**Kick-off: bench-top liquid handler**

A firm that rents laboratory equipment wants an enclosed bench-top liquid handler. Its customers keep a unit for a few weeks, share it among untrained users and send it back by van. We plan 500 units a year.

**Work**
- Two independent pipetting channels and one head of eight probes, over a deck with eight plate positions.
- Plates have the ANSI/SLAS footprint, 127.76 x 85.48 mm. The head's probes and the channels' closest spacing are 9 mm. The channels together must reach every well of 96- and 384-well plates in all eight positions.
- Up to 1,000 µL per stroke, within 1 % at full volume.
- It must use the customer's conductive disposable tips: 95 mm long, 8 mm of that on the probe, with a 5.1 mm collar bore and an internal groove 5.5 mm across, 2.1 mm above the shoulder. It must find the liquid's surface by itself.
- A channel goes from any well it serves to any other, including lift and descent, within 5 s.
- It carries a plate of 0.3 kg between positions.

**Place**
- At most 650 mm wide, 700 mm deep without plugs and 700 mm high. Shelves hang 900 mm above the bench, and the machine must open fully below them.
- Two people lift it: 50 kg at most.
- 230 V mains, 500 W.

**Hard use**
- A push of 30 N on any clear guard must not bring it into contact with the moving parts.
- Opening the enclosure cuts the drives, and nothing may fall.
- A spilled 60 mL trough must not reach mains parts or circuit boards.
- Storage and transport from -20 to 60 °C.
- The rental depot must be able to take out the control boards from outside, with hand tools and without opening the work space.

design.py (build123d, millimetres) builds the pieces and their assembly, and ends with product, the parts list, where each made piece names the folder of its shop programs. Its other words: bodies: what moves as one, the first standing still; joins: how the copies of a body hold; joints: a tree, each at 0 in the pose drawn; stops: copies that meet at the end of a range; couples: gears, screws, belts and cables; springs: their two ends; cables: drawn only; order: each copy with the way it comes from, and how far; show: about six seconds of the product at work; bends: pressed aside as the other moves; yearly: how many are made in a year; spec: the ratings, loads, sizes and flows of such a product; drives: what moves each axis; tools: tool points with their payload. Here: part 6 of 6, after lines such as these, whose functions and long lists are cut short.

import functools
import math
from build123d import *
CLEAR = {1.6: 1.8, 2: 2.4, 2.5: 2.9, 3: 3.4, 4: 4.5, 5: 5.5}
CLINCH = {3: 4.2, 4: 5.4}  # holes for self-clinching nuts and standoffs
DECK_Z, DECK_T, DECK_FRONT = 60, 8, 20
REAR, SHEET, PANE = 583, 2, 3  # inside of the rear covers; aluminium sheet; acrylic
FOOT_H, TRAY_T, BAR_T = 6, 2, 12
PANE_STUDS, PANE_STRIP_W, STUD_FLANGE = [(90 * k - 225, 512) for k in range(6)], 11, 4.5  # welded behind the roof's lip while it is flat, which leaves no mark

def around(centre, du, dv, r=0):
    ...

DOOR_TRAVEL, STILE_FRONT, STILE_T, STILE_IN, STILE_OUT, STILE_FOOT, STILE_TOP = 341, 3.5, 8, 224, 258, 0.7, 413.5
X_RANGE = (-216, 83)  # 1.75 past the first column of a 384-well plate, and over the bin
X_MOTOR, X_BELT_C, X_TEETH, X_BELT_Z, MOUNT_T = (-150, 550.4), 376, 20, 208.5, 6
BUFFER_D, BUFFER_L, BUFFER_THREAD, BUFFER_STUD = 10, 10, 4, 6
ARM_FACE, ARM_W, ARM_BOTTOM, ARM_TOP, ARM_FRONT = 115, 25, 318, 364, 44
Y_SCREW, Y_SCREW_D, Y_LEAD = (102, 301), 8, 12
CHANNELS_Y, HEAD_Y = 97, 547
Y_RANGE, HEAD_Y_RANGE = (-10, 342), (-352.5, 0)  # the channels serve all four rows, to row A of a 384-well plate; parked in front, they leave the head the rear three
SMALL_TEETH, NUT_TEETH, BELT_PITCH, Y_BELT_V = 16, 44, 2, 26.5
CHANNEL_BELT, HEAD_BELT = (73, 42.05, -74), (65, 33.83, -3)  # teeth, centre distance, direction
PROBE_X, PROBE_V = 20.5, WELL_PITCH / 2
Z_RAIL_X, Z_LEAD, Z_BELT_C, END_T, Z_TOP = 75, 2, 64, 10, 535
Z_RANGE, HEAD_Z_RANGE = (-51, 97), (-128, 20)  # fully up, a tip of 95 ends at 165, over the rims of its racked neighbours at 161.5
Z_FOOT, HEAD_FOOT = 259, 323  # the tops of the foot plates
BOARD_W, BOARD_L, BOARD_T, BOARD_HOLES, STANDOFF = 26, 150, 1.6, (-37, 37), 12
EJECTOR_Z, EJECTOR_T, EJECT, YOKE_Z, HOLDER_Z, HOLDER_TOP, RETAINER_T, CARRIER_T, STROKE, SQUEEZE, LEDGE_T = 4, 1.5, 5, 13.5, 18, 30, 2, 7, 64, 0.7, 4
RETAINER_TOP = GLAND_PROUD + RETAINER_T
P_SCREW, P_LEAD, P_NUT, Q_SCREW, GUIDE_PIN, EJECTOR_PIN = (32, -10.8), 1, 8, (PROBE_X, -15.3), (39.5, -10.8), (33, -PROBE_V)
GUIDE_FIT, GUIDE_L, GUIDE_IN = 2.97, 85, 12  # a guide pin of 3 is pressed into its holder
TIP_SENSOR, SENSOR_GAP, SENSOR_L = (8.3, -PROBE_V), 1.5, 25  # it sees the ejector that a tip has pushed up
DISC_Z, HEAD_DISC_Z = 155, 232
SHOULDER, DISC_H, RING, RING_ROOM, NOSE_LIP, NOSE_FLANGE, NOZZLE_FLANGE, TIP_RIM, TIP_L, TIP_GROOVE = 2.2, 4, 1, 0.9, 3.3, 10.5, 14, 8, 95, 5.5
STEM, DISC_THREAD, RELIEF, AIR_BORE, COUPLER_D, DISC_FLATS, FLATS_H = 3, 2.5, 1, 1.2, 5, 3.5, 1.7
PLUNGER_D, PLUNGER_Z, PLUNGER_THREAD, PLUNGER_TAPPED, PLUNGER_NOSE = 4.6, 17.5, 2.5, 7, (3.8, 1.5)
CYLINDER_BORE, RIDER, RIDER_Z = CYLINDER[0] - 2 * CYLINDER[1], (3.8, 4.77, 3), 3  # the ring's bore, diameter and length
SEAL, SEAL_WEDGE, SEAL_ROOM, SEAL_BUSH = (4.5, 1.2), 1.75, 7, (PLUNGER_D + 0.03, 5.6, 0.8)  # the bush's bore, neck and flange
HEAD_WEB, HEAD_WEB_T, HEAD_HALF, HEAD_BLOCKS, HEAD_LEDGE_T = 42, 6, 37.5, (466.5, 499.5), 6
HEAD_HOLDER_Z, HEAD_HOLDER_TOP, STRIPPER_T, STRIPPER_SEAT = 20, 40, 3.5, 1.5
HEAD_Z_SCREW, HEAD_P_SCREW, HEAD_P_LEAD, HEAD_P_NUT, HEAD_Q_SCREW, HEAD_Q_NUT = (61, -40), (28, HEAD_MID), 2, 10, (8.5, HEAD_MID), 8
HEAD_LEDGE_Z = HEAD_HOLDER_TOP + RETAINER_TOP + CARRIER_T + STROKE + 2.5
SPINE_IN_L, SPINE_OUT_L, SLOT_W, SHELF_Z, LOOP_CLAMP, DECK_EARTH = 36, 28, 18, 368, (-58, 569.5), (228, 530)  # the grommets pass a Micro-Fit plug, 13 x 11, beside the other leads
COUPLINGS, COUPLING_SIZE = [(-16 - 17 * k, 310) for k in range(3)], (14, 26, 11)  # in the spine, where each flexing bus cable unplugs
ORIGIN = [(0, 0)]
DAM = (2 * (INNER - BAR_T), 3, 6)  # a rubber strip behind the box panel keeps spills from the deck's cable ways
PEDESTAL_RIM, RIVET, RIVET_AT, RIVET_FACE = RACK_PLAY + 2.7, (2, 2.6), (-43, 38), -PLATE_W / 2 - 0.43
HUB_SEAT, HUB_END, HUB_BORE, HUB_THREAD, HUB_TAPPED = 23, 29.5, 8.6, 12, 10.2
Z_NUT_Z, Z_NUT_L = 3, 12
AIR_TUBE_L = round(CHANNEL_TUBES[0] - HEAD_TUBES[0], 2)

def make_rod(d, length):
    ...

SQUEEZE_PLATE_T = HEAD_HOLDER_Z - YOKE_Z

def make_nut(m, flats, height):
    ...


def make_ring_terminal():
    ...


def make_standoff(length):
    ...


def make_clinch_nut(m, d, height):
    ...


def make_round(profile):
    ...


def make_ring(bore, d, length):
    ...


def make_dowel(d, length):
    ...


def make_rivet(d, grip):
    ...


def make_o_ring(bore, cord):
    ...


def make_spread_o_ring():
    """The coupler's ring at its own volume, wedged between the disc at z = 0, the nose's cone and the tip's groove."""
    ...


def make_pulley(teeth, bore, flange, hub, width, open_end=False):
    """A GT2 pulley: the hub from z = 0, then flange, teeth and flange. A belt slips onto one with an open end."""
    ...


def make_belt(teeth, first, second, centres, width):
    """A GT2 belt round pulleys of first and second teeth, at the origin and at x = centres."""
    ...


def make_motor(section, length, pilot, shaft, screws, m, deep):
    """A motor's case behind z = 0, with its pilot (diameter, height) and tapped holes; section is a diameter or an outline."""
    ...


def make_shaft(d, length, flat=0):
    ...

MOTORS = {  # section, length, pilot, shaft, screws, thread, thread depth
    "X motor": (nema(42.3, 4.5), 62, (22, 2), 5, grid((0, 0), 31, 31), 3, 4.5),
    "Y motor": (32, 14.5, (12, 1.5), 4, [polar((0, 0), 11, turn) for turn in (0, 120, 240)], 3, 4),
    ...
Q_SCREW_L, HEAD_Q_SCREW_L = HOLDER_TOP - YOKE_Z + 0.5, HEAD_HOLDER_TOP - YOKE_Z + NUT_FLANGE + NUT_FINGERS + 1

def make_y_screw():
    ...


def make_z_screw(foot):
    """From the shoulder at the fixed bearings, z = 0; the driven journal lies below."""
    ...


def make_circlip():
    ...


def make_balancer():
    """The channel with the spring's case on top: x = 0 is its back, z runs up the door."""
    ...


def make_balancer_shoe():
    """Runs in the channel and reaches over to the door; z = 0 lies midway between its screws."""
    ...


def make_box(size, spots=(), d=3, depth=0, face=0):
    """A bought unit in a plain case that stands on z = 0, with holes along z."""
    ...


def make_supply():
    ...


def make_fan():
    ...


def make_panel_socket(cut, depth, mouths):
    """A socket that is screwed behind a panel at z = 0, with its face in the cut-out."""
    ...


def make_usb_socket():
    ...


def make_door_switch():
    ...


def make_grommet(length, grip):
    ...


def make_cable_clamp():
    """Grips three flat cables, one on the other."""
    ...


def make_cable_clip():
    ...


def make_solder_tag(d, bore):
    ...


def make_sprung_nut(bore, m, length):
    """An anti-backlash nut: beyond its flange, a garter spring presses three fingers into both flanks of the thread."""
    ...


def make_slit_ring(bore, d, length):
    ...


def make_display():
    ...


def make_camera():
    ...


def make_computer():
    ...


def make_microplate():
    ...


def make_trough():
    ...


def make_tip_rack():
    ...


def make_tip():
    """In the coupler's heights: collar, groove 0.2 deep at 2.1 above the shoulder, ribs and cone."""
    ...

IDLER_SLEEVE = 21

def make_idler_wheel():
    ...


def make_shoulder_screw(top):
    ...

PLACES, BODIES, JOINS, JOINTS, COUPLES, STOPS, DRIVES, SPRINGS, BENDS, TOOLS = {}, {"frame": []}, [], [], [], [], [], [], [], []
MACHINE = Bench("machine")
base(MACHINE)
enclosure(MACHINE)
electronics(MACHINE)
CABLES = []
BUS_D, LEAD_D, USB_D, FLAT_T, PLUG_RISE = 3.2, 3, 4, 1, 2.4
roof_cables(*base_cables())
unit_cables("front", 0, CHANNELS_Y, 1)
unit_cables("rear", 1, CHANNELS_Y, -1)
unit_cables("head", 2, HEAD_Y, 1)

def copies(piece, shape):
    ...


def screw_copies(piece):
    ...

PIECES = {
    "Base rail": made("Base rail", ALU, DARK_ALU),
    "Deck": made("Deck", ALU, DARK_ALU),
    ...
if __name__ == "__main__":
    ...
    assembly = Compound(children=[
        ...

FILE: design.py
        *copies("Head piston motor screw", make_shaft(5, HEAD_LEDGE_Z + HEAD_LEDGE_T - HEAD_HOLDER_TOP - RETAINER_TOP - 0.5)),  # Head piston motor screw
        *copies("Squeeze motor", make_motor(*MOTORS["Squeeze motor"])),  # Squeeze motor
        *copies("Squeeze motor screw", make_shaft(3, Q_SCREW_L)),  # Squeeze motor screw
        *copies("Head squeeze motor", make_motor(*MOTORS["Head squeeze motor"])),  # Head squeeze motor
        *copies("Head squeeze motor screw", make_shaft(4, HEAD_Q_SCREW_L)),  # Head squeeze motor screw
        *copies("Piston nut", make_sprung_nut(3.55, P_NUT, CARRIER_T)),  # Piston nut
        *copies("Head piston nut", make_sprung_nut(5.05, HEAD_P_NUT, CARRIER_T)),  # Head piston nut
        *copies("Head squeeze nut", make_sprung_nut(4.05, HEAD_Q_NUT, SQUEEZE_PLATE_T)),  # Head squeeze nut
        *copies("Guide ring", make_slit_ring(*RIDER)),  # Guide ring
        *copies("Y screw", make_y_screw()),  # Y screw
        *copies("Y nut", make_round([(8.05, -8.5), (12, -8.5), (12, 0), (15, 0), (15, 1), (8.05, 1)])),  # Y nut
        *copies("Z screw", make_z_screw(Z_FOOT)),  # Z screw
        *copies("Head Z screw", make_z_screw(HEAD_FOOT)),  # Head Z screw
        *copies("Z nut", make_round([(6.05, -1.5), (13, -1.5), (13, 0), (10, 0), (10, Z_NUT_L), (6.05, Z_NUT_L)])),  # Z nut
        *copies("Small pulley", make_pulley(SMALL_TEETH, 4, 13.5, 4.7, 5)),  # Small pulley
        *copies("Open pulley", make_pulley(SMALL_TEETH, 4, 13.5, 4.7, 5, open_end=True)),  # Open pulley
        *copies("Nut pulley", make_pulley(NUT_TEETH, 16, 30, 0, 5, open_end=True)),  # Nut pulley
        *copies("X pulley", make_pulley(X_TEETH, 5, 16, 7, 7)),  # X pulley
        *copies("Idler sleeve", make_ring(5.1, 7, IDLER_SLEEVE)),  # Idler sleeve
        *copies("Idler wheel", make_idler_wheel()),  # Idler wheel
        *copies("X belt", make_belt(X_BELT_C + X_TEETH, X_TEETH, X_TEETH, X_BELT_C, 6)),  # X belt
        *copies("Y belt", make_belt(CHANNEL_BELT[0], NUT_TEETH, SMALL_TEETH, CHANNEL_BELT[1], 4)),  # Y belt
        *copies("Head Y belt", make_belt(HEAD_BELT[0], NUT_TEETH, SMALL_TEETH, HEAD_BELT[1], 4)),  # Head Y belt
        *copies("Z belt", make_belt(Z_BELT_C + SMALL_TEETH, SMALL_TEETH, SMALL_TEETH, Z_BELT_C, 4)),  # Z belt
        *copies("Bearing 6801 outer ring", make_ring(15.2, 21, 5)),  # Bearing 6801 outer ring
        *copies("Bearing 6801 inner ring", make_ring(12, 14.9, 5)),  # Bearing 6801 inner ring
        *copies("Bearing F684 outer ring", make_round([(5.9, -3), (9, -3), (9, 0), (10.3, 0), (10.3, 1), (5.9, 1)])),  # Bearing F684 outer ring
        *copies("Bearing F684 inner ring", make_round([(4, -3), (5.6, -3), (5.6, 1), (4, 1)])),  # Bearing F684 inner ring
        *copies("Circlip", make_circlip()),  # Circlip
        *copies("Piston O-ring", make_o_ring(*SEAL)),  # Piston O-ring
        *copies("Coupler O-ring", make_o_ring(STEM, RING)),  # Coupler O-ring
        *copies("Spread O-ring", make_spread_o_ring()),  # Spread O-ring
        *copies("Guide pin", make_dowel(3, GUIDE_L)),  # Guide pin
        *copies("Dowel 3x6", make_dowel(3, 6)),  # Dowel 3x6
        *copies("Dowel 3x10", make_dowel(3, 10)),  # Dowel 3x10
        *copies("Dowel 3x16", make_dowel(3, 16)),  # Dowel 3x16
        *copies("Dowel 4x16", make_dowel(4, 16)),  # Dowel 4x16
        *copies("Dowel 4x20", make_dowel(4, 20)),  # Dowel 4x20
        *copies("Dowel 4x24", make_dowel(4, 24)),  # Dowel 4x24
        *copies("Dowel 6x20", make_dowel(6, 20)),  # Dowel 6x20
        *copies("Tip sensor", make_rod(4, SENSOR_L)),  # Tip sensor
        *copies("Solder tag", make_solder_tag(4.2, 2.2)),  # Solder tag
        *copies("Guard tag", make_solder_tag(6, 3.2)),  # Guard tag
        *copies("Weld stud", make_round([(0, 0), (STUD_FLANGE, 0), (STUD_FLANGE, 1), (2.7, 1), (2.7, 2), (3, 2), (3, 9.7), (2.4, 10), (0, 10)])),  # Weld stud
        *copies("Rivet", make_rivet(*RIVET)),  # Rivet
        *copies("Bus coupling", make_box(COUPLING_SIZE)),  # Bus coupling
        *copies("Shoulder screw", make_shoulder_screw(HOLDER_Z - EJECTOR_Z)),  # Shoulder screw
        *copies("Head shoulder screw", make_shoulder_screw(HEAD_HOLDER_Z - EJECTOR_Z)),  # Head shoulder screw
        *copies("Bumper", make_round([(0, 0), (8, 0), (6.7, -2), (0, -2)])),  # Bumper
        *copies("Grip pad", make_round([(0, 0), (8, 0), (6.7, -2), (0, -2)])),  # Grip pad
        *copies("Y buffer", make_ring(Y_SCREW_D - 0.25, 15, CHANNELS_Y - HUB_END - 1 + Y_RANGE[0] - ARM_FRONT)),  # Y buffer
        *copies("X buffer", make_round([(0, -BUFFER_STUD), (BUFFER_THREAD, -BUFFER_STUD), (BUFFER_THREAD, 0), (BUFFER_D, 0), (BUFFER_D, BUFFER_L), (0, BUFFER_L)])),  # X buffer
        *copies("Home sensor", make_box((14, 9, 6), ORIGIN, CLEAR[3], 6)),  # Home sensor
        *copies("Standoff M3x12", make_standoff(STANDOFF)),  # Standoff M3x12
        *copies("Clinch standoff M3x3", make_ring(3, CLINCH[3], 3)),  # Clinch standoff M3x3
        *copies("Clinch standoff M3x14", make_ring(3, CLINCH[3], 14)),  # Clinch standoff M3x14
        *copies("Clinch standoff M3x16", make_ring(3, CLINCH[3], 16)),  # Clinch standoff M3x16
        *copies("Clinch nut M3", make_clinch_nut(3, 6.3, 1.5)),  # Clinch nut M3
        *copies("Clinch nut M4", make_clinch_nut(4, 7.9, 2)),  # Clinch nut M4
        *copies("Nut M3", make_nut(3, 5.5, 2.4)),  # Nut M3
        *copies("Spine grommet", make_grommet(SPINE_IN_L, SHEET)),  # Spine grommet
        *copies("Shelf grommet", make_grommet(SPINE_OUT_L, 2 * SHEET)),  # Shelf grommet
        *copies("Cable clamp", make_cable_clamp()),  # Cable clamp
        *copies("Cable clip", make_cable_clip()),  # Cable clip
        *copies("Lid grommet", make_round([(2.4, -1.5), (9, -1.5), (9, 0), (6, 0), (6, SHEET), (7.4, SHEET), (7, SHEET + 1.5), (2.4, SHEET + 1.5)])),  # Lid grommet
        *copies("Spill dam", make_box(DAM)),  # Spill dam
        *copies("Lead seal", make_round([(LEAD_D + 0.1, -DECK_T), (5.5, -DECK_T), (5.5, 0), (9, 0), (5, 1.5), (LEAD_D + 0.1, 1.5)])),  # Lead seal
        *copies("Nut M4", make_nut(4, 7, 3.2)),  # Nut M4
        *copies("Ring terminal", make_ring_terminal()),  # Ring terminal
        *copies("Toothed washer", make_ring(4.3, 8, 0.5)),  # Toothed washer
        *copies("Rubber foot", make_round([(9, 0), (17, 0), (20, FOOT_H), (CLEAR[4], FOOT_H), (CLEAR[4], 3), (9, 3)])),  # Rubber foot
        *copies("Power button", make_round([(0, -30), (15, -30), (15, -15), (16, -15), (16, 0), (19.5, 0), (19.5, 0.8), (17, 2), (13, 2), (13, 1.5), (12, 1.5), (12, 2.2), (0, 2.2)])),  # Power button
        *copies("Button nut", make_nut(16, 18, 3)),  # Button nut
        *copies("USB socket", make_usb_socket()),  # USB socket
        *copies("Network socket", make_panel_socket((28, 16), 28, [around((-5, 0), 12, 10), around((8, 0), 5.1, 12.5)])),  # Network socket
        *copies("Mains inlet", make_panel_socket((27.5, 47.5), 30, [around((0, 12), 24, 16, 2), around((0, -3), 22, 6), around((0, -15), 19, 12)])),  # Mains inlet
        *copies("Power supply", make_supply()),  # Power supply
        *copies("Fan", make_fan()),  # Fan
        *copies("Computer", make_computer()),  # Computer
        *copies("Camera", make_camera()),  # Camera
        *copies("Light strip", make_box((12, 300, 4))),  # Light strip
        *copies("Display", make_display()),  # Display
        *copies("Door switch", make_door_switch()),  # Door switch
        *copies("Door magnet", make_rod(10, 3)),  # Door magnet
        *copies("Balancer", make_balancer()),  # Balancer
        *copies("Balancer shoe", make_balancer_shoe()),  # Balancer shoe
        *copies("Microplate", make_microplate()),  # Microplate
        *copies("Trough", make_trough()),  # Trough
        *copies("Tip rack", make_tip_rack()),  # Tip rack
        *copies("Tip", make_tip()),  # Tip
        *screw_copies("Button screw M3x12"),  # Button screw M3x12
        *screw_copies("Button screw M3x16"),  # Button screw M3x16
        *screw_copies("Button screw M3x3"),  # Button screw M3x3
        *screw_copies("Button screw M3x4"),  # Button screw M3x4
        *screw_copies("Button screw M3x5"),  # Button screw M3x5
        *screw_copies("Button screw M3x6"),  # Button screw M3x6
        *screw_copies("Button screw M3x8"),  # Button screw M3x8
        *screw_copies("Button screw M4x10"),  # Button screw M4x10
        *screw_copies("Button screw M4x12"),  # Button screw M4x12
        *screw_copies("Button screw M4x16"),  # Button screw M4x16
        *screw_copies("Button screw M4x25"),  # Button screw M4x25
        *screw_copies("Button screw M4x30"),  # Button screw M4x30
        *screw_copies("Button screw M4x6"),  # Button screw M4x6
        *screw_copies("Button screw M4x8"),  # Button screw M4x8
        *screw_copies("Button screw M5x30"),  # Button screw M5x30
        *screw_copies("Cap screw M1.6x6"),  # Cap screw M1.6x6
        *screw_copies("Cap screw M2.5x10"),  # Cap screw M2.5x10
        *screw_copies("Cap screw M2x5"),  # Cap screw M2x5
        *screw_copies("Cap screw M2x6"),  # Cap screw M2x6
        *screw_copies("Cap screw M2x8"),  # Cap screw M2x8
        *screw_copies("Cap screw M3x6"),  # Cap screw M3x6
        *screw_copies("Cap screw M3x8"),  # Cap screw M3x8
        *screw_copies("Cap screw M4x16"),  # Cap screw M4x16
        *screw_copies("Cap screw M4x65"),  # Cap screw M4x65
        *screw_copies("Cap screw M5x16"),  # Cap screw M5x16
        *screw_copies("Countersunk screw M3x10"),  # Countersunk screw M3x10
        *screw_copies("Countersunk screw M3x12"),  # Countersunk screw M3x12
        *screw_copies("Countersunk screw M3x6"),  # Countersunk screw M3x6
        *screw_copies("Countersunk screw M3x8"),  # Countersunk screw M3x8
        *screw_copies("Countersunk screw M4x16"),  # Countersunk screw M4x16
        *screw_copies("Countersunk screw M4x25"),  # Countersunk screw M4x25
        *screw_copies("Countersunk screw M5x20"),  # Countersunk screw M5x20
        *screw_copies("Countersunk screw M5x30"),  # Countersunk screw M5x30
        *screw_copies("Set screw M3x5"),  # Set screw M3x5
        *screw_copies("Set screw M3x6"),  # Set screw M3x6
        *screw_copies("Tapping screw 3.5x13"),  # Tapping screw 3.5x13
        *screw_copies("Tapping screw 3.5x19"),  # Tapping screw 3.5x19
        *screw_copies("Tapping screw 3.5x30"),  # Tapping screw 3.5x30
        *screw_copies("Tapping screw 3.5x9.5"),  # Tapping screw 3.5x9.5
    ])

product = {
    "name": "Bench-top liquid handler with two channels and an eight-probe head",
    "yearly": 500,
    "pieces": PIECES,
    "bodies": BODIES,
    "joins": JOINS,
    "joints": JOINTS,
    "stops": STOPS,
    "couples": COUPLES,
    "springs": SPRINGS,
    "bends": BENDS,
    "drives": DRIVES,
    "tools": TOOLS,
    "cables": CABLES,
    "order": MACHINE.steps,
    "show": [
        {"move": {"front P": 40, "rear P": 40}, "seconds": 0.5},
        {"move": {"front Z": Z_RANGE[1], "rear Z": Z_RANGE[1]}, "seconds": 0.6},
        {"move": {"X": -162.5, "front Y": 10, "rear Y": 50, "head Y": -109.5}, "seconds": 0.8},
        {"move": {"front Z": 20, "rear Z": 20, "head Z": -98}, "seconds": 0.7},
        {"move": {"front P": 0, "rear P": 0, "head Q": -SQUEEZE, "head P": 40}, "seconds": 0.6},
        {"move": {"front Z": Z_RANGE[1], "rear Z": Z_RANGE[1], "head Z": HEAD_Z_RANGE[1], "head Q": 0, "head P": 0}, "seconds": 0.7},
        {"move": {"X": -40, "front Y": 190, "rear Y": 230, "head Y": 0}, "seconds": 0.8},
        {"move": {"X": X_RANGE[1], "front Y": 30, "rear Y": 70}, "seconds": 0.8},
        {"move": {"front Q": SQUEEZE, "rear Q": SQUEEZE}, "seconds": 0.25},
        {"move": {"front ejector": -EJECT, "rear ejector": -EJECT, "front tip": -12, "rear tip": -12}, "seconds": 0.25},
        {"move": {"door": DOOR_TRAVEL}, "seconds": 0.8},
    ],
    "spec": {"grams": 38600, "size": [None, None, 604], "volts": 230, "watts": 500,
             "flows": [{"of": "air", "bar": 0.1, "in": [PROBE_X, CHANNELS_Y - PROBE_V, DISC_Z - 20], "out": [PROBE_X, CHANNELS_Y - PROBE_V, DISC_Z + AIR_TUBE_L + PLUNGER_Z + 5],
                        "open": {"front P": 30}, "bore": 1}]},
}
